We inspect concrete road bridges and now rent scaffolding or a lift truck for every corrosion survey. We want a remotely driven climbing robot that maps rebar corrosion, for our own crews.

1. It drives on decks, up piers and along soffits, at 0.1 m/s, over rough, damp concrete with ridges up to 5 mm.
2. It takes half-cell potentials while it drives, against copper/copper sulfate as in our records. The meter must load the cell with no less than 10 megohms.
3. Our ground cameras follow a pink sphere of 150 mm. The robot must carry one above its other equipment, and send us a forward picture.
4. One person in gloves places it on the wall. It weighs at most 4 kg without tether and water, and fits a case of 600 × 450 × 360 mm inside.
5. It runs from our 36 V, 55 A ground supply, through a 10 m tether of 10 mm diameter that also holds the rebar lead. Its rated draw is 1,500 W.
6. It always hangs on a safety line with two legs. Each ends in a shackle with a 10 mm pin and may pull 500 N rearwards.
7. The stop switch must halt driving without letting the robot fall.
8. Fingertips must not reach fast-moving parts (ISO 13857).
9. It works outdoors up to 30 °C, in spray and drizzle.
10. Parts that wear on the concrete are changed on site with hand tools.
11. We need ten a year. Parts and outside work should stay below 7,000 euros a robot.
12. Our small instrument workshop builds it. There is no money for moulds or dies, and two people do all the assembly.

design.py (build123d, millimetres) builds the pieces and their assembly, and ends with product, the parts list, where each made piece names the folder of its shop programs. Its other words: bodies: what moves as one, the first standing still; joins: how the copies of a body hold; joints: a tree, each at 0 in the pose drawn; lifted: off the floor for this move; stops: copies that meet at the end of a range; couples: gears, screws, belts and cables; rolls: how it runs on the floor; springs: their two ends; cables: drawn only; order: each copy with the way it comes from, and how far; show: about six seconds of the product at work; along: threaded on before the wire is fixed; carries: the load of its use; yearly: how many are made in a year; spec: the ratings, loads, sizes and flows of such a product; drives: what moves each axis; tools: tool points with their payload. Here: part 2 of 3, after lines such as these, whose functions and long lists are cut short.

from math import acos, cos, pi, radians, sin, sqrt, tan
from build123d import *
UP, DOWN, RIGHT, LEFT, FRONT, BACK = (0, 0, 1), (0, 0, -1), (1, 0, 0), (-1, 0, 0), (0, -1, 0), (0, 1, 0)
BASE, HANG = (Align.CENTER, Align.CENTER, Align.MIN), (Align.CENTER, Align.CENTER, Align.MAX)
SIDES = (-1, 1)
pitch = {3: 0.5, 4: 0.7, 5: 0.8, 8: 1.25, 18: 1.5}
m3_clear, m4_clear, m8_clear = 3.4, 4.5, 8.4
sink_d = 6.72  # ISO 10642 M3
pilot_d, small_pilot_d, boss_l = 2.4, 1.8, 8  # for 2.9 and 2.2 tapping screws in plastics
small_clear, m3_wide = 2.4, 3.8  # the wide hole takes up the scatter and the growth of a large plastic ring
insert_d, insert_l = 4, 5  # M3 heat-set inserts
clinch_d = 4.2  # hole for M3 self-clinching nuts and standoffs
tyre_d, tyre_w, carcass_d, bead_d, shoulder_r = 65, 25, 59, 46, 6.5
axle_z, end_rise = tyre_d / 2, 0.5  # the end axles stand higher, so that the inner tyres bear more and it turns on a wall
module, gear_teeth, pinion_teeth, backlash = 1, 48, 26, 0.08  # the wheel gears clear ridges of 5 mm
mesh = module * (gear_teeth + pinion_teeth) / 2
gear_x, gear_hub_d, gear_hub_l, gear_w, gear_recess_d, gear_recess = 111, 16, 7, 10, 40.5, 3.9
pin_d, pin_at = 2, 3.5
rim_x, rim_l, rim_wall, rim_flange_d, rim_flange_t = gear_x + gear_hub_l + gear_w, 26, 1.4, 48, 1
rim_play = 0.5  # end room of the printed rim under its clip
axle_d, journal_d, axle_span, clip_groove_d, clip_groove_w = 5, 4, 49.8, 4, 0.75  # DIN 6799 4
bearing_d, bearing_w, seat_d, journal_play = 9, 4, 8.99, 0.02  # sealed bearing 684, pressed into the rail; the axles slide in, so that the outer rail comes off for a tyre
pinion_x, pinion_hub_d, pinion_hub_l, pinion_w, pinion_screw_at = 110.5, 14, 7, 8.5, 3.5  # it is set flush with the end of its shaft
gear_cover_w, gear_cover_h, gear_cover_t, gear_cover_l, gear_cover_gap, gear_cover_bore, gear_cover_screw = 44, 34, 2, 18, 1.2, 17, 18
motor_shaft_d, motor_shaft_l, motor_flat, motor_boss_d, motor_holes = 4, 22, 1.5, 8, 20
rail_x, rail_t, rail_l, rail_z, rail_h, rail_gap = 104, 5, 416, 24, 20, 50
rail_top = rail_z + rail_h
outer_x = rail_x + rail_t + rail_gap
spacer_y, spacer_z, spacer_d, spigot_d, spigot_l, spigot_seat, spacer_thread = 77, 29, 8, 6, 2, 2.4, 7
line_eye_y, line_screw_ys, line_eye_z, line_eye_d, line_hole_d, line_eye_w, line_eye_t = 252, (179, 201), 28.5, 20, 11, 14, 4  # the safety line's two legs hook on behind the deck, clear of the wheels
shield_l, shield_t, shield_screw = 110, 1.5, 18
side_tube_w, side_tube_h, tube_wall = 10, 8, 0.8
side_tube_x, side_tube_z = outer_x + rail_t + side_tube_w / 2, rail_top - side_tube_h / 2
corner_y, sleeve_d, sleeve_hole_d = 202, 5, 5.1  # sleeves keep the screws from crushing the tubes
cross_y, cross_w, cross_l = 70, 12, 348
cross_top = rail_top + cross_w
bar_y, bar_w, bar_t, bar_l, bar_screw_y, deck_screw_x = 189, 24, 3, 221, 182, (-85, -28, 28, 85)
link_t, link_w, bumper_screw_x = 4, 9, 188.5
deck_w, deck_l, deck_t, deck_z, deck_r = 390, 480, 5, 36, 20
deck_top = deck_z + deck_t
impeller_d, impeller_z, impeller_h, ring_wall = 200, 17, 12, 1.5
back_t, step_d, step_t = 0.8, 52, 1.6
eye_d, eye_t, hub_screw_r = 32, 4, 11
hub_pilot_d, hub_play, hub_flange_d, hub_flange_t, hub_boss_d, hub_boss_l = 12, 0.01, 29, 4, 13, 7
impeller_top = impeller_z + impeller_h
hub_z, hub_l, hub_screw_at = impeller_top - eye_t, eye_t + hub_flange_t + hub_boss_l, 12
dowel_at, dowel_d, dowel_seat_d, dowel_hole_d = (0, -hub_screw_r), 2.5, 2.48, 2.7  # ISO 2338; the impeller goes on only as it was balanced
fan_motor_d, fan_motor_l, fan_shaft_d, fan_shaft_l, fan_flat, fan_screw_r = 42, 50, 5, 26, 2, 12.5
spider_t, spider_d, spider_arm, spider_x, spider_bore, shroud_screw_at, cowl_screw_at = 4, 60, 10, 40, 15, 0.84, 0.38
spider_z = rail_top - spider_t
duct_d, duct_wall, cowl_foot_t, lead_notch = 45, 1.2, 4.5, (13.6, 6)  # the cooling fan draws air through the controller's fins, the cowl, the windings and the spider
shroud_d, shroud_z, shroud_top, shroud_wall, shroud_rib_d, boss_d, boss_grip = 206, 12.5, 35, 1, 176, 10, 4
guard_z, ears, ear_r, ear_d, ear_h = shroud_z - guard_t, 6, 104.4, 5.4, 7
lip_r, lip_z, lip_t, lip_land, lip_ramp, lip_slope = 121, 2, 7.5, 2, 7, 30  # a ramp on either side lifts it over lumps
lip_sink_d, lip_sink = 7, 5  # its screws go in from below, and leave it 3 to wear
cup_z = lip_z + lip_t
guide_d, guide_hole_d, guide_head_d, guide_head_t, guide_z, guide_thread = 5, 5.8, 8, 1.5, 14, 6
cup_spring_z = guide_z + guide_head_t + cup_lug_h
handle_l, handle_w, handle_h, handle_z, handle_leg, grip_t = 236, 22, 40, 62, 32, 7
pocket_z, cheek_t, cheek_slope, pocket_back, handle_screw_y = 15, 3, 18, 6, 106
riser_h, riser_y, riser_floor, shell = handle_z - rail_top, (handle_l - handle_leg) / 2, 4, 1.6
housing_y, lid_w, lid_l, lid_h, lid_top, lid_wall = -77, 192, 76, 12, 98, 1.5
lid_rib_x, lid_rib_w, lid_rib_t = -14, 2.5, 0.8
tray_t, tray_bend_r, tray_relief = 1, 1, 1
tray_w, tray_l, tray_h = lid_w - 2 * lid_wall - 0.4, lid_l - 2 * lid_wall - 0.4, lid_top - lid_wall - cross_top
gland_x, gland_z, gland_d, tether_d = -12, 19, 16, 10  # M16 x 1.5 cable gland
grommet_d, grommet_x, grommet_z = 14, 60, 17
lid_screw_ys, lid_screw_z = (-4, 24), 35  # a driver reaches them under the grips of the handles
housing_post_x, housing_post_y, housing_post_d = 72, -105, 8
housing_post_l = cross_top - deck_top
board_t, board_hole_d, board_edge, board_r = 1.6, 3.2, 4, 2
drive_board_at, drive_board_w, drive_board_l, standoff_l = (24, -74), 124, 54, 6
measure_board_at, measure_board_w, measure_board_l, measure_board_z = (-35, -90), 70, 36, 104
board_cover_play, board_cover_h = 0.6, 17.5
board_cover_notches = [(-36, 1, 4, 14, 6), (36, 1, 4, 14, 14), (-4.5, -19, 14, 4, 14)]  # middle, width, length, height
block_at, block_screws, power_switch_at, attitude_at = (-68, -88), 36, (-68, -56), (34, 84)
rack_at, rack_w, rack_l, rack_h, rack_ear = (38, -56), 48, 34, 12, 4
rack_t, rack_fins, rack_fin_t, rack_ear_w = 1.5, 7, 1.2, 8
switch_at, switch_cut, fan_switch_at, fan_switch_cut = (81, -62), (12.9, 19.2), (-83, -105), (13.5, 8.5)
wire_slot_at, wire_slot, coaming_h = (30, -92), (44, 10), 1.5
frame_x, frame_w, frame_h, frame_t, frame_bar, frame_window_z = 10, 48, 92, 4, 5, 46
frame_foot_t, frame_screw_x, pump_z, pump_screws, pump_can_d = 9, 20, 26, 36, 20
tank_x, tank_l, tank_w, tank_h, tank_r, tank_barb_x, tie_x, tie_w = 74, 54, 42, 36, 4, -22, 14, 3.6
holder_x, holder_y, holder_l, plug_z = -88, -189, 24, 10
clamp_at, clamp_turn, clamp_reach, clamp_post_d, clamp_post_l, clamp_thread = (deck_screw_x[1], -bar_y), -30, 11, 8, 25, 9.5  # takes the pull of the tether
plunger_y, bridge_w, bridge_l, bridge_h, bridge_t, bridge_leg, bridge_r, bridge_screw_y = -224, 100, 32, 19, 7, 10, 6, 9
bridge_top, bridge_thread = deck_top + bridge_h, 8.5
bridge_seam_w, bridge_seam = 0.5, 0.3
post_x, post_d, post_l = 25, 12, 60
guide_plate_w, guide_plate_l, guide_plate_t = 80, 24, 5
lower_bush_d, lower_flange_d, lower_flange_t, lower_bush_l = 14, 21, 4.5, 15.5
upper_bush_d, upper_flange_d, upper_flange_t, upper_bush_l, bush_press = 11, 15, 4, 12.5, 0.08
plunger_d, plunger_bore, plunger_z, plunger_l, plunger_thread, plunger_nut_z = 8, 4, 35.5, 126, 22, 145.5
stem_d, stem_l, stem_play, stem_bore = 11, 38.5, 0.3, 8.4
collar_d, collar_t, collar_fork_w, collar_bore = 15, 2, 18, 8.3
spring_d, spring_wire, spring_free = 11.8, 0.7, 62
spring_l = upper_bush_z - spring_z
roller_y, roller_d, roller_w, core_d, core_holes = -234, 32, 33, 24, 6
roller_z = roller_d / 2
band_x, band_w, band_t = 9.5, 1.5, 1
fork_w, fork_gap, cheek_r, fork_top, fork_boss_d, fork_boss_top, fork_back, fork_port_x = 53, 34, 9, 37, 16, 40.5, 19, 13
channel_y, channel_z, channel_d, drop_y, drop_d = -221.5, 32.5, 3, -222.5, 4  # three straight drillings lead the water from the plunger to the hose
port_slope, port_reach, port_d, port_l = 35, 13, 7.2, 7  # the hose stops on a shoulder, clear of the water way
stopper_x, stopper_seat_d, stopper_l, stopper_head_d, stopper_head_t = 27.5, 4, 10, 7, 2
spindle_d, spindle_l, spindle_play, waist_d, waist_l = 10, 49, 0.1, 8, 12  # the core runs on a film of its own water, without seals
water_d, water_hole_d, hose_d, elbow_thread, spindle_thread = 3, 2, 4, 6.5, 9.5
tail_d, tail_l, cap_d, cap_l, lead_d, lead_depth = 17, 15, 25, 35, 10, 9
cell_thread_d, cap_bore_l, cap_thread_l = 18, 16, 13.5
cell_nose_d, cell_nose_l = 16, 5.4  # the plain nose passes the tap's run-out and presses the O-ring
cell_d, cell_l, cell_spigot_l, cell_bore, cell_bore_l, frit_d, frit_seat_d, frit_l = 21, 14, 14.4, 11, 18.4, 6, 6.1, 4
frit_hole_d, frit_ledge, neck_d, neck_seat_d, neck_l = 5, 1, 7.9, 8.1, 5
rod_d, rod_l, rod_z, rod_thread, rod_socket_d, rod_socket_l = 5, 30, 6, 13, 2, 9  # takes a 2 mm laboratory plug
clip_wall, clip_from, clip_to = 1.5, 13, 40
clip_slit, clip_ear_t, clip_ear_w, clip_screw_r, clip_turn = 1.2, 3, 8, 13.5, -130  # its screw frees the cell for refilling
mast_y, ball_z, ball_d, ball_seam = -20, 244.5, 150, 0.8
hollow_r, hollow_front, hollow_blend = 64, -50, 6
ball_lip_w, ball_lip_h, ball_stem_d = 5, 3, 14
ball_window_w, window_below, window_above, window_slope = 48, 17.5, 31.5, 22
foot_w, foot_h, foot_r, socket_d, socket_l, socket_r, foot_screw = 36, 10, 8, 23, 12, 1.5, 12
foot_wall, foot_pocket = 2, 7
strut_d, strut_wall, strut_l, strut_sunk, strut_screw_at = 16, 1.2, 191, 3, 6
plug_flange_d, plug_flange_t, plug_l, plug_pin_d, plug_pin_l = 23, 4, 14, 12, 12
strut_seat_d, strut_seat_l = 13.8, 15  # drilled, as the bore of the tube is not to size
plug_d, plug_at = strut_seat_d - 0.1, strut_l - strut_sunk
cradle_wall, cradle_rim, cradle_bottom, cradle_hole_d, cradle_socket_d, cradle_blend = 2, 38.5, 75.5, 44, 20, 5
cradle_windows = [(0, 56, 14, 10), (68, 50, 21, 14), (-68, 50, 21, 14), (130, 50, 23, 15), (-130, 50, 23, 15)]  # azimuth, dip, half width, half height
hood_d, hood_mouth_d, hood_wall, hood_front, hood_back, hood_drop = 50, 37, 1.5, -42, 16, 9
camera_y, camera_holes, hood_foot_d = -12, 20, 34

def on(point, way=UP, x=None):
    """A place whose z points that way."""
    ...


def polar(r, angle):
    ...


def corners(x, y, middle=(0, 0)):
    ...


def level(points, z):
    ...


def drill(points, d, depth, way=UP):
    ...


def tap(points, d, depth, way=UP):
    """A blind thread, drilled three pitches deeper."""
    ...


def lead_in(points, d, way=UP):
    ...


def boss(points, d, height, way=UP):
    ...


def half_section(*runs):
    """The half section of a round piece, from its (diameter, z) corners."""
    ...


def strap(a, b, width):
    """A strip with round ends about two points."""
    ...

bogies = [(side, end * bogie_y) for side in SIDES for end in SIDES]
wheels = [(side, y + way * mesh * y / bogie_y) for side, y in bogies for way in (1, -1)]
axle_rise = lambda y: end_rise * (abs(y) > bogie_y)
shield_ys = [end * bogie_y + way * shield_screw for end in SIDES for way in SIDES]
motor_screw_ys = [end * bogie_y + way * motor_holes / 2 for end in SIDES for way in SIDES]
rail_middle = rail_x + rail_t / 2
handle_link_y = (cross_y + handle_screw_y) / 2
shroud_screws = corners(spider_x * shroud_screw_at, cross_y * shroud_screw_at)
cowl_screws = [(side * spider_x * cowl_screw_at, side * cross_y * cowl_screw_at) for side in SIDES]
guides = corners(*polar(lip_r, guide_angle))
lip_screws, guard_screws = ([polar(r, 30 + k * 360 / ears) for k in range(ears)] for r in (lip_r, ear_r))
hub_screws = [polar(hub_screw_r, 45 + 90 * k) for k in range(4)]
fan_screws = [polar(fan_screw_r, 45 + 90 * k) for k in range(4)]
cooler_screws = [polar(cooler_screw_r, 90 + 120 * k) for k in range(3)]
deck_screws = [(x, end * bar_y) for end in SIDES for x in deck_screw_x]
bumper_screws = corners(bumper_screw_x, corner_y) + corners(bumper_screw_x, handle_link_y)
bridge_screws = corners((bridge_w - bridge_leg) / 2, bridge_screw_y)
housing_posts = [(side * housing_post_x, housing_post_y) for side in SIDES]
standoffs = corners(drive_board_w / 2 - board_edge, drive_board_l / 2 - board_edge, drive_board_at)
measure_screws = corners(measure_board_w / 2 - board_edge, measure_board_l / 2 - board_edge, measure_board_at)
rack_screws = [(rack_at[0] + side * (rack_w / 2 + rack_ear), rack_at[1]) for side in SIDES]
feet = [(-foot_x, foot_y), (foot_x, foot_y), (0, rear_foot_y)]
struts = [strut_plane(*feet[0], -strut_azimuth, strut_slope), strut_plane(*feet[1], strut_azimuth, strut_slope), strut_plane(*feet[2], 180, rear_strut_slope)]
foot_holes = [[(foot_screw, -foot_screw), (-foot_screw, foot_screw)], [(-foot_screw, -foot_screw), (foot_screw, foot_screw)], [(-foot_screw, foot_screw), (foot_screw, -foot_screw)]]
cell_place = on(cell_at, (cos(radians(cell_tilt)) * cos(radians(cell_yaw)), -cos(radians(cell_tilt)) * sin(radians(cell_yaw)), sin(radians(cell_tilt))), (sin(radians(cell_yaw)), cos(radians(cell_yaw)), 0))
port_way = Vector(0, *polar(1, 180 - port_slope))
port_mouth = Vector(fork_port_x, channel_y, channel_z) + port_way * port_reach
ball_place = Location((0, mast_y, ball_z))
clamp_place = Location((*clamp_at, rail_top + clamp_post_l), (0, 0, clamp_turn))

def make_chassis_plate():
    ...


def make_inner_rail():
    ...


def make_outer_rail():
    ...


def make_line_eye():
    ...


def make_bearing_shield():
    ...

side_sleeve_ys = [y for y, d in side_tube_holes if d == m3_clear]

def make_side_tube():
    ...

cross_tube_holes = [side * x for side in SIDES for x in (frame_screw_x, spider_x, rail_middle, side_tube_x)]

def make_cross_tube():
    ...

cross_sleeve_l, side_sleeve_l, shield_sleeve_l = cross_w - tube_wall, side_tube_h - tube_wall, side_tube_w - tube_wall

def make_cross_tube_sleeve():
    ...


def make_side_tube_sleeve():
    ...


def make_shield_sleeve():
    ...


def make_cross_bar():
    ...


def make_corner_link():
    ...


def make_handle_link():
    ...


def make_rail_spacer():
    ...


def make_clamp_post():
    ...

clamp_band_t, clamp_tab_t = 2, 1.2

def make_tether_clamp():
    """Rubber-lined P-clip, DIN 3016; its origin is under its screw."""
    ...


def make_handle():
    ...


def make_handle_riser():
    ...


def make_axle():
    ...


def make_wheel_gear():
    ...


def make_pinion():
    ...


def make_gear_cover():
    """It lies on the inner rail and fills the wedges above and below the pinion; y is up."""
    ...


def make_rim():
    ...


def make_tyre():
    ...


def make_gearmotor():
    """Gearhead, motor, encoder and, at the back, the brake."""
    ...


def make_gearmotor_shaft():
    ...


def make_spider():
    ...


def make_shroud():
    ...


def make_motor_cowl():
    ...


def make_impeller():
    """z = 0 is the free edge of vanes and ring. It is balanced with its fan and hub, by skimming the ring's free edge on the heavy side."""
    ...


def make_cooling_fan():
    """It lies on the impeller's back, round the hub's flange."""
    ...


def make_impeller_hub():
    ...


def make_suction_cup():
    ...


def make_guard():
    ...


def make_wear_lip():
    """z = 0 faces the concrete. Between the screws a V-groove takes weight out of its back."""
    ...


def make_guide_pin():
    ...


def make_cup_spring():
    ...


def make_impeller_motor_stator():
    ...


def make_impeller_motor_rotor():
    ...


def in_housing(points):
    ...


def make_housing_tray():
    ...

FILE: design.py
def make_housing_lid():
    """z = 0 is its top face."""
    rise = measure_board_z - lid_top
    with BuildPart() as lid:
        Box(lid_w, lid_l, lid_h, align=HANG)
        fillet(lid.edges().filter_by_position(Axis.Z, -lid_h / 2, 0), 2)
        with Locations((0, 0, -lid_wall)):
            Box(lid_w - 2 * lid_wall, lid_l - 2 * lid_wall, lid_h, align=HANG, mode=Mode.SUBTRACT)
        with Locations((lid_rib_x, -lid_l / 2, -lid_h)):
            Box(lid_rib_w, 2 * lid_rib_t, lid_h - 2, align=BASE)
        boss(level(in_housing(measure_screws), rise), 6.5, boss_l + 1, DOWN)
        drill(level(in_housing(measure_screws), rise), pilot_d, boss_l + 1)
        boss(level(in_housing(rack_screws), 0), 7, rack_h - rack_t)
        drill(level(in_housing(rack_screws), rack_h - rack_t), pilot_d, boss_l + 1)
        with BuildSketch():
            with Locations(*in_housing([wire_slot_at])):
                SlotOverall(wire_slot[0] + 2 * lid_wall, wire_slot[1] + 2 * lid_wall)  # keeps water on the lid out of the slot
        extrude(amount=coaming_h)
        with BuildSketch(Plane.XY.offset(coaming_h)):
            for place, size in ((switch_at, switch_cut), (fan_switch_at, fan_switch_cut)):
                with Locations(*in_housing([place])):
                    Rectangle(*size)
            with Locations(*in_housing([wire_slot_at])):
                SlotOverall(*wire_slot)
        extrude(amount=-lid_wall - coaming_h, mode=Mode.SUBTRACT)
        drill([(lid_w / 2, y, cross_top + lid_screw_z - lid_top) for y in lid_screw_ys], m3_clear, lid_w, RIGHT)
    return lid.part


def make_housing_post():
    return make_ring(housing_post_d, 3, housing_post_l)


def bare_board(width, length):
    with BuildPart() as board:
        with BuildSketch():
            RectangleRounded(width, length, board_r)
        extrude(amount=board_t)
        drill(level(corners(width / 2 - board_edge, length / 2 - board_edge), board_t), board_hole_d, board_t)
    return board.part


def make_drive_board():
    return bare_board(drive_board_w, drive_board_l)


def make_measuring_board():
    return bare_board(measure_board_w, measure_board_l)


def make_board_cover():
    """z = 0 is its foot, on the lid. The leads pass through its notches, which are filled with silicone."""
    width, length = measure_board_w + 2 * board_cover_play, measure_board_l + 2 * board_cover_play
    with BuildPart() as cover:
        Box(width + 2 * lid_wall, length + 2 * lid_wall, board_cover_h, align=BASE)
        fillet(cover.edges().filter_by_position(Axis.Z, board_cover_h / 2, board_cover_h), 1.2)
        Box(width, length, board_cover_h - lid_wall, align=BASE, mode=Mode.SUBTRACT)
        for x, y, w, l, h in board_cover_notches:
            with Locations((x, y, 0)):
                Box(w, l, h, align=BASE, mode=Mode.SUBTRACT)
    return cover.part


rack_fin_step = (rack_w - rack_fin_t) / (rack_fins - 1)


def make_controller_rack():
    """A heat sink that stands on its fins; z = 0 is their tips."""
    with BuildPart() as rack:
        with Locations((0, 0, rack_h)):
            Box(rack_w + 2 * rack_ear_w, rack_l, rack_t, align=HANG)
        with GridLocations(rack_fin_step, 0, rack_fins, 1):
            Box(rack_fin_t, rack_l, rack_h, align=BASE)
        drill([(x - rack_at[0], 0, rack_h) for x, y in rack_screws], m3_clear, rack_t)
    return rack.part


def make_pump_frame():
    with BuildPart() as frame:
        with BuildSketch():
            add(strap((-frame_screw_x, 0), (frame_x + (frame_w - cross_w) / 2, 0), cross_w))
        extrude(amount=frame_foot_t)
        with Locations(*[(frame_x / 2, side * (cross_w / 2 + 0.9), 1) for side in SIDES]):
            Box(2 * frame_screw_x, 1.5, 8)  # lips that seat it on the tube
        with Locations((frame_x / 2, 0, 0)):
            Box(2 * frame_screw_x, cross_w + 1, 5, align=BASE)
        with BuildSketch(Plane.XZ.offset(cross_w / 2 - frame_t)):
            with Locations((frame_x, 0)):
                Rectangle(frame_w, frame_h, align=(Align.CENTER, Align.MIN))
            with Locations((frame_x, (frame_window_z + frame_h - frame_bar) / 2)):
                RectangleRounded(frame_w - 2 * frame_bar, frame_h - frame_bar - frame_window_z, 1.5, mode=Mode.SUBTRACT)
        extrude(amount=frame_t)
        for side in SIDES:
            with BuildSketch(Plane.YZ.offset(frame_x + side * (frame_w - frame_t) / 2)):
                Polygon((-cross_w / 2, 0), (cross_w / 2, 0), (cross_w / 2, pump_z), (frame_t - cross_w / 2, frame_h), (-cross_w / 2, frame_h), align=None)  # ribs
        extrude(amount=frame_t / 2, both=True)
        drill([(side * frame_screw_x, 0, frame_foot_t) for side in SIDES], pilot_d, frame_foot_t)
        drill([(frame_x, -cross_w / 2, pump_z)], pump_can_d + 0.6, frame_t, FRONT)
        screws = [(frame_x + side * pump_screws / 2, -cross_w / 2, pump_z) for side in SIDES]
        boss(screws, 7, boss_l, BACK)
        drill(screws, pilot_d, boss_l, FRONT)
    return frame.part


def make_dosing_pump():
    with BuildPart() as pump:
        with BuildSketch():
            SlotCenterToCenter(pump_screws, 9)
        extrude(amount=2)
        Cylinder(14, 14, align=BASE)
        fillet(pump.edges().group_by(Axis.Z)[-1], 2)
        Cylinder(pump_can_d / 2, 28, align=HANG)
        boss([(side * 7, 8, 8) for side in SIDES], water_d, 12, BACK)
        drill([(side * pump_screws / 2, 0, 2) for side in SIDES], m3_clear, 2)
    return pump.part


def make_water_tank():
    """A soft bladder in a thin shell, which feeds in any attitude."""
    with BuildPart() as tank:
        Box(tank_l, tank_w, tank_h, align=BASE)
        fillet(tank.edges(), tank_r)
        boss([(0, 0, tank_h)], 16, 7)
        boss([(tank_barb_x, 0, tank_h)], water_d, 10)
    return tank.part


def make_tank_tie():
    """Round the tank and the cross tube; z = 0 is the top of the tube."""
    with BuildSketch(mode=Mode.PRIVATE) as bundle:
        Polygon((-cross_w / 2, -cross_w), (cross_w / 2, -cross_w), (tank_w / 2, 1.7), (tank_w / 2, tank_h), (-tank_w / 2, tank_h), (-tank_w / 2, 1.7), align=None)
        fillet(bundle.vertices().group_by(Axis.Y)[-1], tank_r)
    with BuildPart() as tie:
        with BuildSketch(Plane.YZ):
            offset(bundle.sketch, amount=1)
            add(bundle.sketch, mode=Mode.SUBTRACT)
        extrude(amount=tie_w / 2, both=True)
        with Locations((0, tank_w / 2 + 2.75, tank_h / 2)):
            Box(tie_w + 2.4, 4.5, 6)
    return tie.part


def make_plug_holder():
    with BuildPart() as holder:
        with BuildSketch(Plane.YZ) as section:
            Rectangle(12, plug_z + 6, align=(Align.CENTER, Align.MIN))
            fillet(section.vertices().group_by(Axis.Y)[-1], 4)
        extrude(amount=holder_l / 2, both=True)
        drill([(holder_l / 2, 0, plug_z)], lead_d + 0.2, 6, RIGHT)
        drill([(holder_l / 2, 0, plug_z)], 5.05, holder_l, RIGHT)
        drill([(deck_screw_x[0] - holder_x, 0, 0)], m4_clear, 2, DOWN)  # clears the deck screw's tip
    return holder.part


def make_lead_plug():
    with BuildPart() as plug:
        revolve(half_section([(0, -18), (5, -18), (5, 3), (3.4, 3), (4.2, 8), (3.4, 14), (2.4, 15), (0, 15)]))
    return plug.part


def make_block(length, width, height, edge):
    """The plain case of a bought unit."""
    with BuildPart() as case:
        Box(length, width, height, align=BASE)
        fillet(case.edges().filter_by_position(Axis.Z, height / 2, height), edge)
    return case.part


def make_fuse_block():
    with BuildPart() as block:
        Box(block_screws + 8, 10, 2, align=BASE)
        Box(block_screws - 8, 20, 18, align=BASE)
        drill([(side * block_screws / 2, 0, 2) for side in SIDES], m3_clear, 2)
        drill(level(corners(8, 5) + [(0, 5)], 18), 5, 3)  # plus and minus in, 60 A and minus out, 5 A out
    return block.part


def snap_lugs(length):
    """The sprung lugs that hold a panel switch under the lid."""
    with BuildSketch(Plane.XZ, mode=Mode.PRIVATE) as lugs:
        Polygon((-length / 2 - 0.5, -lid_wall), (-length / 2 + 0.2, -6), (length / 2 - 0.2, -6), (length / 2 + 0.5, -lid_wall), align=None)
    extrude(lugs.sketch, amount=2, both=True)


def make_impeller_switch():
    with BuildPart() as switch:
        Box(17, 10.5, 1.5, align=BASE)
        fillet(switch.edges().filter_by(Axis.Z), 1)
        Box(fan_switch_cut[0] - 0.2, fan_switch_cut[1] - 0.2, 10, align=HANG)
        snap_lugs(fan_switch_cut[0])
        with BuildSketch(Plane.XZ):
            Polygon((-7.8, 1.5), (7.8, 1.5), (7.8, 4.6), (-7.8, 3.8), align=None)  # the rocker in its rubber cap
        extrude(amount=4.3, both=True)
    return switch.part


def make_stop_switch():
    with BuildPart() as switch:
        Box(21, 15, 2, align=BASE)
        Box(19, 12.7, 11, align=HANG)
        Box(7.8, 4.8, 17.1, align=HANG)
        snap_lugs(switch_cut[1])
        with BuildSketch(Plane.XZ):
            Polygon((-9.1, 2), (9.1, 2), (9.1, 5.9), (-9.1, 3.9), align=None)  # the rocker in its rubber cap
        extrude(amount=5.8, both=True)
    return switch.part


def make_humidity_sensor():
    with BuildPart() as sensor:
        Box(12, 15.5, 5.5, align=BASE)
        with Locations((0, 0, 5.5)), GridLocations(3.4, 2.6, 3, 5):
            Box(2, 1.2, 2, mode=Mode.SUBTRACT)
    return sensor.part


def make_antenna():
    with BuildPart() as dome:
        Cylinder(6.5, 4.5, align=BASE)
        fillet(dome.edges().group_by(Axis.Z)[-1], 4)
    return dome.part


def make_gland():
    with BuildPart() as gland:
        revolve(half_section([(0, -8), (gland_d, -8), (gland_d, 0), (15.2, 0), (15.2, 5.5), (21.2, 5.5), (21.2, 19), (20.1, 20), (15.2, 25), (0, 25)]))
        with BuildSketch():
            RegularPolygon(19 / 2, 6, major_radius=False)
        extrude(amount=3.5)
        drill([(0, 0, 25)], tether_d, 33)
    return gland.part


def make_grommet():
    with BuildPart() as grommet:
        revolve(half_section([(10, -2.5), (17, -2.5), (17, -1), (grommet_d, -1), (grommet_d, 0), (17, 0), (17, 1.5), (10, 1.5)]))
    return grommet.part


# ---------------------------------------------------------------- electrode
def make_electrode_bridge():
    with BuildPart() as bridge:
        Box(bridge_w, bridge_l, bridge_h, align=BASE)
        fillet(bridge.edges().filter_by(Axis.Y).group_by(Axis.Z)[-1], bridge_r)
        Box(bridge_w - 2 * bridge_leg, bridge_l, bridge_h - bridge_t, align=BASE, mode=Mode.SUBTRACT)
        with BuildSketch(Plane.XY.offset(bridge_h - bridge_t)):
            Rectangle(bridge_w + 1, bridge_l + 1)
            Rectangle(bridge_w - 2 * bridge_seam, bridge_l - 2 * bridge_seam, mode=Mode.SUBTRACT)
        extrude(amount=-bridge_seam_w, mode=Mode.SUBTRACT)
        drill([(0, 0, bridge_h)], lower_bush_d, bridge_t)
        lead_in([(0, 0, bridge_h - bridge_t)], lower_bush_d, DOWN)
        drill([(side * post_x, 0, bridge_h) for side in SIDES], 8, bridge_t)
        tap(level(bridge_screws, 0), 3, bridge_thread, DOWN)
    return bridge.part


def make_electrode_post():
    return make_ring(post_d, m8_clear, post_l)


def make_guide_plate():
    with BuildPart() as plate:
        with BuildSketch():
            RectangleRounded(guide_plate_w, guide_plate_l, 1)
        extrude(amount=guide_plate_t)
        drill([(0, 0, guide_plate_t)], upper_bush_d, guide_plate_t)
        drill([(side * post_x, 0, guide_plate_t) for side in SIDES], m8_clear, guide_plate_t)
    return plate.part


def bush_profile(d, flange_d, flange_t, length):
    return [(flange_d, 0), (flange_d, flange_t), (d + bush_press, flange_t), (d + bush_press, length - 0.6), (d - 0.8, length)]


lower_bush_profile, lower_bush_bore = bush_profile(lower_bush_d, lower_flange_d, lower_flange_t, lower_bush_l), stem_d
upper_bush_profile, upper_bush_bore = bush_profile(upper_bush_d, upper_flange_d, upper_flange_t, upper_bush_l), plunger_d + 0.5


def make_lower_bush():
    with BuildPart() as bush:
        revolve(half_section([(lower_bush_bore, 0)], lower_bush_profile, [(lower_bush_bore, lower_bush_l)]))
    return bush.part


def make_upper_bush():
    with BuildPart() as bush:
        revolve(half_section([(upper_bush_bore, 0)], upper_bush_profile, [(upper_bush_bore, upper_bush_l)]))
    return bush.part


plunger_tip = [(plunger_d, plunger_l - 0.8), (plunger_d - 1.6, plunger_l)]


def make_plunger():
    with BuildPart() as plunger:
        revolve(half_section([(plunger_bore, 0), (plunger_d, 0)], plunger_tip, [(plunger_bore, plunger_l)]))
    return plunger.part


def make_spring_collar():
    with BuildPart() as collar:
        with BuildSketch():
            Circle(collar_d / 2)
            Polygon((0, -4.5), (0, 4.5), (12 - post_x, 4.5), (8 - post_x, collar_fork_w / 2), (-post_x - 2, collar_fork_w / 2), (-post_x - 2, -collar_fork_w / 2), (8 - post_x, -collar_fork_w / 2), (12 - post_x, -4.5), align=None)
            add(strap((-post_x - 10, 0), (-post_x, 0), post_d + 0.4), mode=Mode.SUBTRACT)
        extrude(amount=collar_t)
        drill([(0, 0, collar_t)], collar_bore, collar_t)
    return collar.part


def make_plunger_spring():
    return make_ring(spring_d, spring_d - 2 * spring_wire, spring_l)


fork_origin = Vector(0, roller_y, roller_z)
drop_mouth, stopper_mouth, hose_mouth = (Vector(p) - fork_origin for p in ((0, drop_y, plunger_z), (stopper_x, channel_y, channel_z), port_mouth))
fork_drillings = [(drop_mouth, Vector(UP), drop_d, plunger_z - channel_z), (stopper_mouth, Vector(RIGHT), channel_d, stopper_x), (hose_mouth, port_way, channel_d, port_reach + channel_d / 2)]  # mouth, way out, diameter, depth
fork_seats = [(stopper_mouth, Vector(RIGHT), stopper_seat_d, stopper_l), (hose_mouth, port_way, hose_d + 0.2, port_l)]


def make_roller_fork():
    """The roller's axis is x."""
    top, rod, floor = fork_top - roller_z, plunger_y - roller_y, plunger_z - roller_z
    with BuildPart() as fork:
        with BuildSketch(Plane.YZ) as side:
            Polygon((-cheek_r, -2.6 * cheek_r), (fork_back, top - 12), (fork_back, top), (-cheek_r, top), align=None)
            fillet(side.vertices().sort_by(Axis.Y)[0], cheek_r)
            fillet([v for v in side.vertices() if v.Y > top - 13], 5)
        extrude(amount=fork_w / 2, both=True)
        fillet([e for e in fork.edges() if abs(abs(e.center().X) - fork_w / 2) < 0.01], 3.8)
        boss([hose_mouth], port_d, port_reach - 2, -port_way)
        boss([stopper_mouth], stopper_head_d + 0.5, stopper_l - 2, LEFT)
        drill([(fork_gap / 2, 0, 0)], roller_d + 3, fork_gap, RIGHT)
        boss([(0, rod, top - 1)], fork_boss_d, fork_boss_top - fork_top + 1)
        boss([(0, rod, floor)], stem_d - stem_play, stem_l)  # the stem runs in the lower bush, and the plunger is cemented into it
        drill([(0, rod, floor + stem_l)], stem_bore, stem_l)
        for mouth, way, d, depth in fork_drillings + fork_seats:
            drill([mouth], d, depth, way)
        with Locations(on((0, drop_mouth.Y, stopper_mouth.Z), DOWN)):
            Cone(drop_d / 2, 0, 0.3 * drop_d, align=BASE, mode=Mode.SUBTRACT)  # the drill's point
        drill([(-fork_w / 2, 0, 0)], spindle_d + 0.1, spindle_l, LEFT)
        drill([(fork_w / 2, 0, 0)], m3_clear, fork_w, RIGHT)
    return fork.part


stopper_profile = [(stopper_head_d, 0), (stopper_head_d, stopper_head_t), (stopper_seat_d - 0.1, stopper_head_t), (stopper_seat_d - 0.1, stopper_head_t + stopper_l - 0.8), (stopper_seat_d - 0.7, stopper_head_t + stopper_l - 0.5)]


def make_fork_stopper():
    with BuildPart() as stopper:
        revolve(half_section([(0, 0)], stopper_profile, [(0, stopper_profile[-1][1])]))
    return stopper.part


spindle_middle = fork_w / 2
waist_from, waist_to = spindle_middle - waist_l / 2, spindle_middle + waist_l / 2
spindle_profile = [(spindle_d - spindle_play, 0), (spindle_d - spindle_play, spindle_l - 0.6), (spindle_d - 1.3, spindle_l)]


def make_roller_axle():
    with BuildPart() as axle:
        revolve(half_section([(0, 0)], spindle_profile, [(0, spindle_l)]))
        revolve(half_section([(waist_d, waist_from), (spindle_d + 1, waist_from), (spindle_d + 1, waist_to), (waist_d, waist_to)]), mode=Mode.SUBTRACT)
        tap([(0, 0, 0)], 5, elbow_thread, DOWN)
        drill([(0, 0, 0)], water_d, spindle_middle + water_hole_d, DOWN)
        tap([(0, 0, spindle_l)], 3, spindle_thread)
        drill([(0, spindle_d / 2, spindle_middle)], water_hole_d, spindle_d, BACK)
    return axle.part


core_l = fork_gap - 0.6


def make_roller_core():
    with BuildPart() as core:
        revolve(half_section([(spindle_d, 0), (core_d, 0), (core_d, core_l), (spindle_d, core_l)]))
        for k in range(core_holes):
            drill([(*polar(core_d / 2, k * 360 / core_holes), core_l / 2)], water_hole_d, core_d / 2, (*polar(1, k * 360 / core_holes), 0))
    return core.part


band_ats, sponge_r = [roller_w / 2 + side * band_x - band_w / 2 for side in SIDES], 2


def make_roller_sponge():
    with BuildPart() as sponge:
        revolve(half_section([(core_d, 0), (roller_d, 0), (roller_d, roller_w), (core_d, roller_w)]))
        fillet([e for e in sponge.edges().filter_by(GeomType.CIRCLE) if e.radius > core_d / 2 + 1], sponge_r)
        for at in band_ats:
            revolve(half_section([(roller_d - 2 * band_t, at), (roller_d + 1, at), (roller_d + 1, at + band_w), (roller_d - 2 * band_t, at + band_w)]), mode=Mode.SUBTRACT)
    return sponge.part


elbow_leg, elbow_barb = Vector(0, sin(radians(52)), cos(radians(52))), Vector(0.3, 0.6, -0.75).normalized()
elbow_knee, twin_barb = Vector(0, 0, 7.5) + elbow_leg * 11, Vector(0, -0.8, -0.6)


def make_elbow():
    """M5 swan-neck elbow for 4 x 2.5 hose."""
    way, knee = elbow_leg, elbow_knee
    with BuildPart() as elbow:
        Cylinder(2.5, 5, align=HANG)
        with BuildSketch():
            RegularPolygon(3.5, 6, major_radius=False)
        extrude(amount=4)
        Cylinder(2.9, 8, align=BASE)
        with Locations((0, 0, 7.5)):
            Sphere(3.2)
        boss([(0, 0, 7.5)], 6, 11, way)
        with Locations(knee):
            Sphere(3.05)
        boss([knee], 3.6, 6, elbow_barb)
        drill([(0, 0, -5)], 2, 13, DOWN)
        drill([knee], 2.2, 11, way)
        drill([knee + elbow_barb * 6], 2, 6, elbow_barb)
    return elbow.part

def make_hose_connector():
    """The water goes down one channel, across the face of the porous plug and up the other, so that no air stays there."""
    barbs = [Vector(side * 2.6, -2, 10.5) for side in SIDES]
    with BuildPart() as connector:
        boss([(0, 0, -neck_l)], neck_d, neck_l + 9)
        with Locations((0, 0, 9.75)):
            Box(11, 8, 7.5)
        boss(barbs, 3.6, 8, twin_barb)
        drill([(side * 2, 0, -neck_l) for side in SIDES], 2, neck_l + 12.4, DOWN)
        drill([barb + twin_barb * 8 for barb in barbs], 2, 10.4, twin_barb)
        with BuildSketch(Plane.XY.offset(-neck_l)):
            SlotOverall(6.4, 2.6)
        extrude(amount=1.8, mode=Mode.SUBTRACT)
    return connector.part


# ---------------------------------------------------------------- reference cell
cell_core_d = cell_thread_d - pitch[cell_thread_d]
cap_profile = [(tail_d, 0), (tail_d, tail_l), (cap_d - 2, tail_l), (cap_d, tail_l + 1), (cap_d, cap_l)]
cell_spigot = [(cell_nose_d, 0), (cell_nose_d, cell_nose_l), (cell_thread_d, cell_nose_l + 1), (cell_thread_d, cell_spigot_l - 2.5), (15.8, cell_spigot_l - 2.5), (15.8, cell_spigot_l)]
cell_body_l = cell_spigot_l + cell_l
cell_barrel = [(cell_d, cell_spigot_l), (cell_d, cell_body_l - 1.5), (cell_d - 3, cell_body_l)]
rod_profile = [(rod_d - 1, 0), (rod_d, 0.5), (rod_d, rod_l)]


def make_cell_cap():
    with BuildPart() as cap:
        revolve(half_section([(rod_d, lead_depth), (lead_d + 0.2, lead_depth), (lead_d + 0.2, 0)], cap_profile,
                             [(cell_thread_d, cap_l), (cell_thread_d, cap_l - cap_thread_l), (cell_core_d, cap_l - cap_thread_l), (cell_core_d, cap_l - cap_bore_l), (rod_d, cap_l - cap_bore_l)]))
    return cap.part


def make_cell_body():
    ledge, mouth = cell_bore_l + frit_ledge, cell_body_l - neck_l
    with BuildPart() as body:
        revolve(half_section([(cell_bore, 0)], cell_spigot, cell_barrel,
                             [(neck_seat_d, cell_body_l), (neck_seat_d, mouth), (frit_seat_d, mouth), (frit_seat_d, ledge), (frit_hole_d, ledge), (frit_hole_d, cell_bore_l), (cell_bore, cell_bore_l)]))
    return body.part


def make_copper_rod():
    with BuildPart() as rod:
        revolve(half_section([(0, 0)], rod_profile, [(0, rod_l)]))
        drill([(0, 0, 0)], rod_socket_d, rod_socket_l, DOWN)
    return rod.part


def make_cell_plug():
    with BuildPart() as plug:
        revolve(half_section([(0, -10), (6, -10), (6, 0), (rod_socket_d, 0), (rod_socket_d, 7.5), (1.2, 8), (0, 8)]))
    return plug.part


clip_screw_place = cell_place * Rot(Z=clip_turn) * on((clip_screw_r, -clip_slit / 2 - clip_ear_t, tail_l / 2), FRONT)


def make_cell_clip():
    """Its origin is the strut's, at the top of the foot."""
    cell = struts[1].location.inverse() * cell_place
    with BuildPart() as clip:
        boss([(0, 0, clip_from)], strut_d + 0.2 + 2 * clip_wall, clip_to - clip_from)
        with Locations(cell):
            Cylinder(tail_d / 2 + clip_wall, tail_l, align=BASE)
            with Locations((10, -3, tail_l / 2)):
                Box(12, 12, tail_l - 3, rotation=(0, 0, -20))
            with Locations(Rot(Z=clip_turn) * Pos(clip_screw_r - 1.5, 0, tail_l / 2)):
                Box(10, clip_slit + 2 * clip_ear_t, clip_ear_w)
                Box(12, clip_slit, tail_l + 1, mode=Mode.SUBTRACT)
            Cylinder(tail_d / 2, tail_l, align=BASE, mode=Mode.SUBTRACT)
            with Locations((0, 0, tail_l)):
                Cylinder(cap_d / 2 + 0.3, cap_l, align=BASE, mode=Mode.SUBTRACT)
        with Locations(struts[1].location.inverse() * clip_screw_place):
            Cylinder(m3_clear / 2, clip_slit + 2 * clip_ear_t, align=HANG, mode=Mode.SUBTRACT)
        drill([(0, 0, 2 * clip_to)], strut_d + 0.2, 2 * clip_to)
    return clip.part


# ---------------------------------------------------------------- mast and ball
def foot_body(k):
    strut = Pos(*feet[k], deck_top).inverse() * struts[k].location
    with BuildPart() as foot:
        with BuildSketch():
            RectangleRounded(foot_w, foot_w, foot_r)
        extrude(amount=foot_h)
        fillet(foot.edges().group_by(Axis.Z)[-1], 1.2)
        with BuildSketch():
            RectangleRounded(foot_w - 2 * foot_wall, foot_w - 2 * foot_wall, foot_r - foot_wall)
            with Locations(*foot_holes[k]):
                Circle(5.5, mode=Mode.SUBTRACT)
        extrude(amount=foot_pocket, mode=Mode.SUBTRACT)
        with BuildPart() as socket:
            with Locations(strut * Pos(0, 0, socket_l)):
                Cylinder(socket_d / 2, 3 * socket_l, align=HANG)
            fillet(socket.edges().filter_by(GeomType.CIRCLE), socket_r)
            split(bisect_by=Plane.XY.offset(foot_h - 1.5))
        with BuildPart() as floor:
            with Locations(strut * Pos(0, 0, socket_l - 1)):
                Cylinder(strut_d / 2 + foot_wall, socket_l - 1 + strut_sunk + foot_wall, align=HANG)
            split(bisect_by=Plane.XY)
        with Locations(strut * Pos(0, 0, -strut_sunk)):
            Cylinder(strut_d / 2 + 0.1, 3 * socket_l, align=BASE, mode=Mode.SUBTRACT)
        drill(level(foot_holes[k], 0), pilot_d, foot_h - 1.3, DOWN)
    return foot.part


def make_right_foot():
    return foot_body(1)


def make_left_foot():
    with BuildPart() as foot:
        add(mirror(foot_body(1), Plane.YZ, mode=Mode.PRIVATE))
    return foot.part


def make_rear_foot():
    return foot_body(2)


def make_strut():
    with BuildPart() as strut:
        with BuildSketch():
            Circle(strut_d / 2)
            Circle(strut_d / 2 - strut_wall, mode=Mode.SUBTRACT)
        extrude(amount=strut_l)
        drill([(0, 0, strut_l)], strut_seat_d, strut_seat_l)
        drill([(strut_d / 2, 0, strut_l - strut_screw_at)], m4_clear, strut_d / 2, RIGHT)
    return strut.part


plug_total = plug_l + plug_flange_t + plug_pin_l
plug_low = [(plug_d - 1.2, 0), (plug_d, 0.6), (plug_d, plug_l), (plug_flange_d, plug_l)]
plug_high = [(plug_flange_d, plug_l + plug_flange_t), (plug_pin_d, plug_l + plug_flange_t), (plug_pin_d, plug_total - 0.6), (plug_pin_d - 1.2, plug_total)]


def make_strut_plug():
    with BuildPart() as plug:
        revolve(half_section([(0, 0)], plug_low, plug_high, [(0, plug_total)]))
        drill([(plug_d / 2, 0, plug_l - strut_screw_at)], 4, plug_d, RIGHT)
    return plug.part


def make_ball_cradle():
    r = ball_d / 2
    sockets = [ball_place.inverse() * strut.location * Pos(0, 0, plug_at + plug_flange_t) for strut in struts]
    with BuildPart() as cradle:
        Sphere(r + cradle_wall)
        for socket, length in zip(sockets, (32, 32, 46)):
            with Locations(socket):
                Cone(cradle_socket_d / 2, cradle_socket_d / 2 + 3, length, align=BASE)
        fillet(cradle.edges().filter_by(GeomType.BSPLINE), cradle_blend)
        split(bisect_by=Plane.XY.offset(-cradle_rim - 2.5), keep=Keep.BOTTOM)
        rim = 2 * sqrt((r + cradle_wall) ** 2 - (cradle_rim + 2.5) ** 2)
        with BuildSketch(Plane.XZ) as bead:
            Polygon((0, -cradle_rim - 5), (rim / 2 - 1.25, -cradle_rim - 5), (rim / 2 + 2.5, -cradle_rim - 2), (rim / 2 + 1, -cradle_rim), (0, -cradle_rim), align=None)
            fillet(bead.vertices().sort_by(Axis.X)[-1], 1.5)
        revolve()
        Sphere(r + 0.1, mode=Mode.SUBTRACT)
        with Locations((0, 0, -cradle_bottom)):
            Cylinder(cradle_hole_d, 10, align=HANG, mode=Mode.SUBTRACT)
        drill([(0, 0, 0)], cradle_hole_d, ball_d)
        for azimuth, dip, a, b in cradle_windows:
            way = Vector(sin(radians(azimuth)) * cos(radians(dip)), -cos(radians(azimuth)) * cos(radians(dip)), -sin(radians(dip)))
            with BuildSketch(Plane(way * (r - 8), x_dir=(*polar(1, azimuth), 0), z_dir=way)):
                Ellipse(a, b)
            extrude(amount=cradle_wall + 9, mode=Mode.SUBTRACT)
        with Locations(*sockets):
            Cylinder(plug_pin_d / 2 + 0.1, plug_pin_l + 0.6, align=BASE, mode=Mode.SUBTRACT)
    return cradle.part


ball_r = ball_d / 2
window_brow = (-sqrt(ball_r ** 2 - window_above ** 2), window_above)


def hollow_plan():
    """The hollow at the seam: a circle, flat behind the window."""
    with BuildSketch(mode=Mode.PRIVATE) as plan:
        Circle(hollow_r)
        with Locations((0, hollow_front)):
            Rectangle(ball_d, ball_d, align=(Align.CENTER, Align.MAX), mode=Mode.SUBTRACT)
        fillet([v for v in plan.vertices() if v.Y < -1], hollow_blend)
    return plan.sketch


def ball_half(way):
    """The upper (1) or lower (-1) half, with the seam's chamfer."""
    with BuildSketch(Plane.XZ, mode=Mode.PRIVATE) as section:
        Circle(ball_r)
        Polygon((0, 0), (ball_r - ball_seam, 0), (ball_r + 5, way * (5 + ball_seam)), (ball_r + 5, way * ball_d), (0, way * ball_d), align=None, mode=Mode.INTERSECT)
    revolve(section.sketch)
    revolve(split(hollow_plan(), Plane.YZ, mode=Mode.PRIVATE), axis=Axis.Y, mode=Mode.SUBTRACT)


def make_upper_ball_half():
    y, z = window_brow
    fall = tan(radians(window_slope))
    with BuildPart() as half:
        ball_half(1)
        drill([(0, 0, 0)], 2 * (hollow_r + ball_lip_w) + 0.3, ball_lip_h + 0.3, DOWN)
        with BuildSketch(Plane.YZ):
            Polygon((y - 12, -1), (y + 35, -1), (y + 35, z - 35 * fall), (y - 12, z + 12 * fall), align=None)
        extrude(amount=ball_window_w / 2, both=True, mode=Mode.SUBTRACT)
    return half.part


def make_lower_ball_half():
    with BuildPart() as half:
        ball_half(-1)
        with BuildSketch():
            Circle(hollow_r + ball_lip_w)
            add(hollow_plan(), mode=Mode.SUBTRACT)
        extrude(amount=ball_lip_h)
        with Locations((0, -ball_r, -window_below)):
            Box(ball_window_w, ball_r, ball_r, align=BASE, mode=Mode.SUBTRACT)
        drill([(0, 0, 0)], ball_stem_d, ball_d)
    return half.part


def hood_section(inset):
    r, middle = hood_d / 2 - inset, hood_back - hood_d / 2
    with BuildSketch(Plane.XY.offset(-hood_drop), mode=Mode.PRIVATE) as section:
        with BuildLine():
            Polyline((0, middle + r), (0, hood_front), (hood_mouth_d / 2 - inset, hood_front), (r * cos(radians(12)), middle - r * sin(radians(12))))
            CenterArc((0, middle), r, -12, 102)
        make_face()
    return section.sketch


def make_camera_hood():
    axis = Axis((0, 0, -hood_drop), BACK)
    screws = [(side * camera_holes / 2, camera_y, camera_holes / 2 - hood_drop) for side in SIDES]  # both above the sill, where a driver reaches them
    with BuildPart() as hood:
        Sphere(hollow_r - 0.1)
        Sphere(hollow_r - 2.1, mode=Mode.SUBTRACT)
        Cylinder(hood_foot_d / 2, ball_r, align=HANG, mode=Mode.INTERSECT)
        revolve(hood_section(0), axis=axis)
        boss([(0, 0, -hood_drop)], ball_stem_d - 0.2, hollow_r + 8 - hood_drop, DOWN)
        revolve(hood_section(hood_wall), axis=axis, mode=Mode.SUBTRACT)
        boss([(0, camera_y, -hood_drop)], hood_d - 2 * hood_wall + 0.2, hood_wall, BACK)
        boss(screws, 6, 7, BACK)
        drill([(0, camera_y, -hood_drop)], 19, hood_wall, FRONT)
        drill([(0, 0, -hood_drop)], ball_stem_d - 4, ball_r)
        drill(screws, small_pilot_d, 7, FRONT)
    return hood.part


def make_camera():
    with BuildPart() as camera:
        with BuildSketch():
            RectangleRounded(25, 25, 3)
        extrude(amount=1.6)
        Box(14, 14, 8, align=BASE)
        revolve(half_section([(0, 0), (12, 0), (12, 16), (15, 16), (15, 22), (11, 22), (9, 21), (0, 21)]))
        drill(level(corners(camera_holes / 2, camera_holes / 2), 1.6), small_clear, 1.6)
    return camera.part


# ---------------------------------------------------------------- standard parts
def make_ring(outside, bore, length):
    with BuildPart() as ring:
        with BuildSketch():
            Circle(outside / 2)
            if bore:
                Circle(bore / 2, mode=Mode.SUBTRACT)
        extrude(amount=length)
    return ring.part


def shank(d, length):
    return [(0, -length), (0.76 * d, -length), (d, 0.12 * d - length)]


def hex_socket(af, top, depth):
    with BuildSketch(Plane.XY.offset(top), mode=Mode.PRIVATE) as socket:
        RegularPolygon(af / 2, 6, major_radius=False)
    extrude(socket.sketch, amount=-depth, mode=Mode.SUBTRACT)


def cross_recess(width, top):
    with Locations((0, 0, top)):
        for angle in (0, 90):
            Box(width, width / 4, width / 2.2, rotation=(0, 0, angle), align=HANG, mode=Mode.SUBTRACT)


def make_cap_screw(length):
    with BuildPart() as screw:
        revolve(half_section(shank(3, length), [(3, 0), (5.5, 0), (5.5, 2.7), (5, 3), (0, 3)]))
        hex_socket(2.5, 3, 1.65)
    return screw.part


def make_button_screw(length, d=3):
    head, high, af = {3: (5.7, 1.65, 2), 4: (7.6, 2.2, 2.5)}[d]
    with BuildPart() as screw:
        revolve(half_section(shank(d, length), [(d, 0), (head, 0), (head, 0.15 * high), (0.82 * head, 0.64 * high), (0.47 * head, high), (0, high)]))
        hex_socket(af, high, 0.73 * high)
    return screw.part


def make_sunk_screw(length):
    with BuildPart() as screw:
        revolve(half_section(shank(3, length), [(3, (3 - sink_d) / 2), (sink_d, 0), (0, 0)]))
        hex_socket(2, 0, 1.3)
    return screw.part


def make_pan_screw(d, length):
    head, high = {4: (8, 3.1), 8: (16, 6)}[d]
    with BuildPart() as screw:
        revolve(half_section(shank(d, length), [(d, 0), (head, 0), (head, 0.45 * high), (0.88 * head, 0.8 * high), (0.6 * head, high), (0, high)]))
        cross_recess(head / 2, high)
    return screw.part


def make_tapping_screw(d, length):
    head, high = 1.9 * d, 0.83 * d
    with BuildPart() as screw:
        revolve(half_section([(0, -length), (0.2 * d, -length), (d, 0.8 * d - length), (d, 0), (head, 0), (head, 0.55 * high), (0.66 * head, high), (0, high)]))
        cross_recess(head / 2, high)
    return screw.part


def make_set_screw(length):
    with BuildPart() as screw:
        revolve(half_section(shank(3, length), [(3, 0), (0, 0)]))
        hex_socket(1.5, 0, 1.6)
    return screw.part


def make_nut(d, af, height, collar=0):
    with BuildPart() as nut:
        with BuildSketch():
            RegularPolygon(af / 2, 6, major_radius=False)
        extrude(amount=height)
        if collar:
            Cylinder(0.45 * af, height + collar, align=BASE)
        drill([(0, 0, height + collar)], d, height + collar)
    return nut.part


def make_clinch_nut():
    with BuildPart() as nut:
        revolve(half_section([(3, -0.9), (clinch_d, -0.9), (clinch_d, 0), (6.3, 0), (6.3, 1.5), (3, 1.5)]))
    return nut.part


def make_dowel(d, length):
    with BuildPart() as dowel:
        Cylinder(d / 2, length, align=BASE)
        chamfer(dowel.edges().filter_by(GeomType.CIRCLE), 0.1 * d)
    return dowel.part


def make_insert():
    with BuildPart() as insert:
        Cylinder(insert_d / 2, insert_l, align=HANG)
        drill([(0, 0, 0)], 3, insert_l)
    return insert.part


def make_e_clip():
    with BuildPart() as clip:
        with BuildSketch():
            Circle(4.5)
            Circle(clip_groove_d / 2, mode=Mode.SUBTRACT)
            Polygon((0, 1.67), (0, -1.67), (2, -1.67), (5, -2), (5, 2), (2, 1.67), align=None, mode=Mode.SUBTRACT)
        extrude(amount=0.7)
    return clip.part


def make_bearing_outer_ring():
    with BuildPart() as ring:
        revolve(half_section([(5.9, 0), (bearing_d, 0), (bearing_d, bearing_w), (5.9, bearing_w), (5.9, 2.85), (6.5, 2.85), (6.5, 1.15), (5.9, 1.15)]))
    return ring.part


def make_bearing_inner_ring():
    with BuildPart() as ring:
        revolve(half_section([(journal_d, 0), (5.6, 0), (5.6, 1.2), (6.4, 1.2), (6.4, 2.8), (5.6, 2.8), (5.6, bearing_w), (journal_d, bearing_w)]))
    return ring.part


def make_o_ring(bore, cord):
    with BuildPart() as ring:
        Torus((bore + cord) / 2, cord / 2)
    return ring.part


def across(side, x, y, z=axle_z, outward=1):
    """A place on one side of the robot, z along the axles, y up."""
    return on((side * x, y, z), (side * outward, 0, 0), (0, side * outward, 0))


def wheel_axis(side, x, y):
    """A raised wheel is turned a little, as its teeth meet the pinion's."""
    turn = axle_rise(y) / mesh * (1 + pinion_teeth / gear_teeth) * 180 / pi
    return across(side, x, y, axle_z + axle_rise(y)) * Rot(Z=turn * side * y / abs(y))


def roller_axis(x):
    return on((x, roller_y, roller_z), RIGHT, BACK)


if __name__ == "__main__":
    inner_rail, outer_rail, shield, side_tube, spacer = make_inner_rail(), make_outer_rail(), make_bearing_shield(), make_side_tube(), make_rail_spacer()
    cross_tube, cross_bar, corner_link, handle_link, handle, riser = make_cross_tube(), make_cross_bar(), make_corner_link(), make_handle_link(), make_handle(), make_handle_riser()
    cross_sleeve, side_sleeve, shield_sleeve = make_cross_tube_sleeve(), make_side_tube_sleeve(), make_shield_sleeve()
    axle, gear, pinion, rim, tyre, motor, motor_shaft = make_axle(), make_wheel_gear(), make_pinion(), make_rim(), make_tyre(), make_gearmotor(), make_gearmotor_shaft()
    outer_ring, inner_ring, pin, clip = make_bearing_outer_ring(), make_bearing_inner_ring(), make_ring(pin_d, 0, gear_hub_d), make_e_clip()
    guide_pin, cup_spring, housing_post, standoff, grommet = make_guide_pin(), make_cup_spring(), make_housing_post(), make_ring(clinch_d, 3, standoff_l), make_grommet()
    post, strut, plug, clinch_nut, line_eye, tie = make_electrode_post(), make_strut(), make_strut_plug(), make_clinch_nut(), make_line_eye(), make_tank_tie()
    insert, band, gear_cover = make_insert(), make_ring(roller_d, roller_d - 2 * band_t, band_w), make_gear_cover()
    button = {length: make_button_screw(length) for length in (6, 8, 10, 12, 16, 20)}
    cap = {length: make_cap_screw(length) for length in (12, 20, 25)}
    tapping = {length: make_tapping_screw(2.9, length) for length in (9.5, 13, 19)}
    sunk, set_screw, nut, lock_nut, small_screw = make_sunk_screw(8), make_set_screw(5), make_nut(3, 5.5, 2.4), make_nut(3, 5.5, 2.4, 1.6), make_tapping_screw(2.2, 6.5)
    post_screw, handle_screw, strut_screw, eye_screw = make_pan_screw(8, 80), make_pan_screw(4, 45), make_pan_screw(4, 10), make_button_screw(10, 4)
    bearings = [wheel_axis(side, x, y) for side, y in wheels for x in (rail_x + rail_t - bearing_w, outer_x)]
    shield_screws = [(side, y) for side in SIDES for y in shield_ys]
    lid_screws = [(side, housing_y + y) for side in SIDES for y in lid_screw_ys]
    links = [on((x, y, deck_z - link_t / 2), (0, 0, x * y), (x, 0, 0)) * Pos(0, 0, -link_t / 2) for x, y in corners(side_tube_x, handle_link_y)]
    floor, pump_place = cross_top + tray_t, on((frame_x, cross_y - cross_w / 2, cross_top + pump_z), FRONT, RIGHT)
    camera_place = ball_place * on((0, camera_y, -hood_drop), FRONT, RIGHT)
    handle_face = handle_w / 2 - side_tube_x
    assembly = Compound(children=[
        Location((0, 0, deck_z)) * make_chassis_plate(),  # Chassis plate-1
        *[across(side, rail_x, 0) * inner_rail for side in SIDES],  # Inner rail
        *[on((x, line_eye_y, line_eye_z), RIGHT, BACK) * line_eye for x in (-rail_x, rail_x - line_eye_t)],  # Line eye
        *[across(side, rail_x - line_eye_t, y, line_eye_z, -1) * eye_screw for side in SIDES for y in line_screw_ys],  # Line eye screw
        *[across(side, outer_x + rail_t, 0, outward=-1) * outer_rail for side in SIDES],  # Outer rail
        *[across(side, outer_x, y, outward=-1) * shield for side, y in bogies],  # Bearing shield
        *[Location((side * side_tube_x, 0, side_tube_z), (0, 0, -90 * side)) * side_tube for side in SIDES],  # Side tube
        *[Location((side * side_tube_x, y, rail_top - side_sleeve_l)) * side_sleeve for side in SIDES for y in side_sleeve_ys],  # Side tube sleeve
        *[across(side, outer_x + rail_t + tube_wall, y, side_tube_z) * shield_sleeve for side, y in shield_screws],  # Shield sleeve
        *[across(side, outer_x - shield_t, y, side_tube_z, -1) * button[20] for side, y in shield_screws],  # Shield screw
        *[across(side, side_tube_x + side_tube_w / 2, y, side_tube_z) * nut for side, y in shield_screws],  # Shield nut
        *[across(side, rail_x + rail_t - spigot_l, y, spacer_z) * spacer for side, y in corners(1, spacer_y)],  # Rail spacer
        *[across(side, rail_x, y, spacer_z, -1) * button[8] for side, y in corners(1, spacer_y)],  # Spacer screw
        *[across(side, outer_x + rail_t, y, spacer_z) * button[8] for side, y in corners(1, spacer_y)],  # Spacer screw
        *[Location((0, end * bar_y, deck_top), (0, 0, 90 + 90 * end)) * cross_bar for end in SIDES],  # Cross bar
        *[on(p, DOWN) * button[8] for p in level(deck_screws, deck_z) if p[:2] != clamp_at],  # Deck screw
        on((*clamp_at, deck_z), DOWN) * button[16],  # Clamp post screw-1
        Location((*clamp_at, rail_top)) * make_clamp_post(),  # Clamp post-1
        clamp_place * make_tether_clamp(),  # Tether clamp-1
        clamp_place * Pos(0, 0, clamp_tab_t) * button[8],  # Tether clamp screw-1
        *[Location(p) * button[8] for p in level(corners(rail_middle, bar_screw_y), rail_top)],  # Cross bar screw
        *[Location((0, end * cross_y, rail_top + cross_w / 2)) * cross_tube for end in SIDES],  # Cross tube
        *[Location((x, end * cross_y, rail_top + tube_wall)) * cross_sleeve for end in SIDES for x in cross_tube_holes],  # Cross tube sleeve
        *[Location(p) * cap[20] for p in level(corners(rail_middle, cross_y), cross_top)],  # Rail screw
        *[Location(p) * cap[25] for p in level(corners(side_tube_x, cross_y), cross_top)],  # Side tube screw
        *[on((x, y, deck_z - link_t), UP, (x, 0, 0)) * corner_link for x, y in corners(side_tube_x, corner_y)],  # Corner link
        *[place * handle_link for place in links],  # Handle link
        *[Location(p) * cap[12] for p in level(corners(side_tube_x, corner_y), rail_top)],  # Corner screw
        *[Location(p) * sunk for p in level(bumper_screws, deck_top)],  # Bumper screw
        *[on((x, y, rail_top), UP, (y, 0, 0)) * riser for x, y in corners(side_tube_x, riser_y)],  # Handle riser
        *[Location((side * side_tube_x, 0, handle_z)) * handle for side in SIDES],  # Handle
        *[Location(p) * handle_screw for p in level(corners(side_tube_x, handle_screw_y), handle_z + pocket_z)],  # Handle screw

        *[across(side, rail_x, y) * motor for side, y in bogies],  # Gearmotor
        *[across(side, rail_x, y) * motor_shaft for side, y in bogies],  # Gearmotor shaft
        *[across(side, rail_x + rail_t, y) * sunk for side in SIDES for y in motor_screw_ys],  # Gearmotor screw
        *[across(side, rail_x + rail_t, y) * gear_cover for side, y in bogies],  # Gear cover
        *[across(side, rail_x + rail_t + gear_cover_t, y + way * gear_cover_screw) * button[6] for side, y in bogies for way in SIDES],  # Gear cover screw
        *[across(side, pinion_x, y) * pinion for side, y in bogies],  # Pinion
        *[Location((side * (pinion_x + pinion_screw_at), y, axle_z + motor_flat + 5)) * set_screw for side, y in bogies],  # Pinion set screw
        *[place * outer_ring for place in bearings],  # Wheel bearing outer ring
        *[place * inner_ring for place in bearings],  # Wheel bearing inner ring
        *[wheel_axis(side, rail_x + rail_t - bearing_w, y) * axle for side, y in wheels],  # Axle
        *[wheel_axis(side, gear_x, y) * gear for side, y in wheels],  # Wheel gear
        *[wheel_axis(side, gear_x + pin_at, y) * on((0, -gear_hub_d / 2, 0), BACK) * pin for side, y in wheels],  # Gear pin
        *[wheel_axis(side, rim_x, y) * rim for side, y in wheels],  # Rim
        *[wheel_axis(side, rim_x + rim_flange_t + tyre_w / 2, y) * tyre for side, y in wheels],  # Tyre
        *[wheel_axis(side, rim_x + rim_l + rim_play, y) * clip for side, y in wheels],  # Wheel clip

        Location((0, 0, spider_z)) * make_spider(),  # Motor spider-1
        Location((0, 0, rail_top)) * make_impeller_motor_stator(),  # Impeller motor stator-1
        Location((0, 0, rail_top)) * make_impeller_motor_rotor(),  # Impeller motor rotor-1
        *[on(p, DOWN) * button[8] for p in level(fan_screws, spider_z)],  # Impeller motor screw
        Location((0, 0, hub_z)) * make_impeller_hub(),  # Impeller hub-1
        on((0, fan_flat + 5, hub_z + hub_screw_at), BACK) * set_screw,  # Hub set screw-1
        on((0, 0, hub_z), DOWN) * make_nut(5, 8, 4.7, 1.5),  # Hub nut-1
        Location((*dowel_at, hub_z)) * make_dowel(dowel_d, eye_t + hub_flange_t),  # Hub dowel-1
        Location((0, 0, impeller_z)) * make_impeller(),  # Impeller-1
        Location((0, 0, impeller_top)) * make_cooling_fan(),  # Cooling fan-1
        *[on(p, DOWN) * small_screw for p in level(cooler_screws, impeller_top - step_t)],  # Cooling fan screw
        *[on(p, DOWN) * button[8] for p in level(hub_screws, hub_z)],  # Impeller screw
        Location((0, 0, rail_top)) * make_motor_cowl(),  # Motor cowl-1
        *[Location(p) * button[8] for p in level(cowl_screws, rail_top + cowl_foot_t)],  # Cowl screw
        Location((0, 0, shroud_z)) * make_shroud(),  # Shroud-1
        *[on(p, DOWN) * button[8] for p in level(shroud_screws, spider_z - boss_grip)],  # Shroud screw
        Location((0, 0, guard_z)) * make_guard(),  # Impeller guard-1
        *[on(p, DOWN) * small_screw for p in level(guard_screws, guard_z)],  # Guard screw
        Location((0, 0, cup_z)) * make_suction_cup(),  # Suction cup-1
        Location((0, 0, lip_z)) * make_wear_lip(),  # Wear lip-1
        *[on(p, DOWN) * insert for p in level(lip_screws, cup_z)],  # Lip insert
        *[on(p, DOWN) * button[8] for p in level(lip_screws, lip_z + lip_sink)],  # Lip screw
        *[Location(p) * guide_pin for p in level(guides, guide_z)],  # Guide pin
        *[Location(p) * cup_spring for p in level(guides, cup_spring_z)],  # Cup spring
        *[Location(p) * sunk for p in level(guides, shroud_top)],  # Guide screw
        *[on((side * spider_x, -cross_y, spider_z), DOWN) * button[20] for side in SIDES],  # Front spider screw
        *[on((side * spider_x, cross_y, spider_z), DOWN) * cap[25] for side in SIDES],  # Rear spider screw
        *[Location((side * spider_x, cross_y, cross_top)) * lock_nut for side in SIDES],  # Spider nut

        *[Location(p) * housing_post for p in level(housing_posts, deck_top)],  # Housing post
        *[on(p, DOWN) * button[12] for p in level(housing_posts, deck_z)],  # Lower post screw
        *[Location(p) * button[8] for p in level(housing_posts, floor)],  # Upper post screw
        Location((0, housing_y, cross_top)) * make_housing_tray(),  # Housing tray-1
        *[Location(p) * standoff for p in level(standoffs, cross_top)],  # Standoff
        *[across(side, tray_w / 2 - tray_t, y, cross_top + lid_screw_z, -1) * clinch_nut for side, y in lid_screws],  # Clinch nut
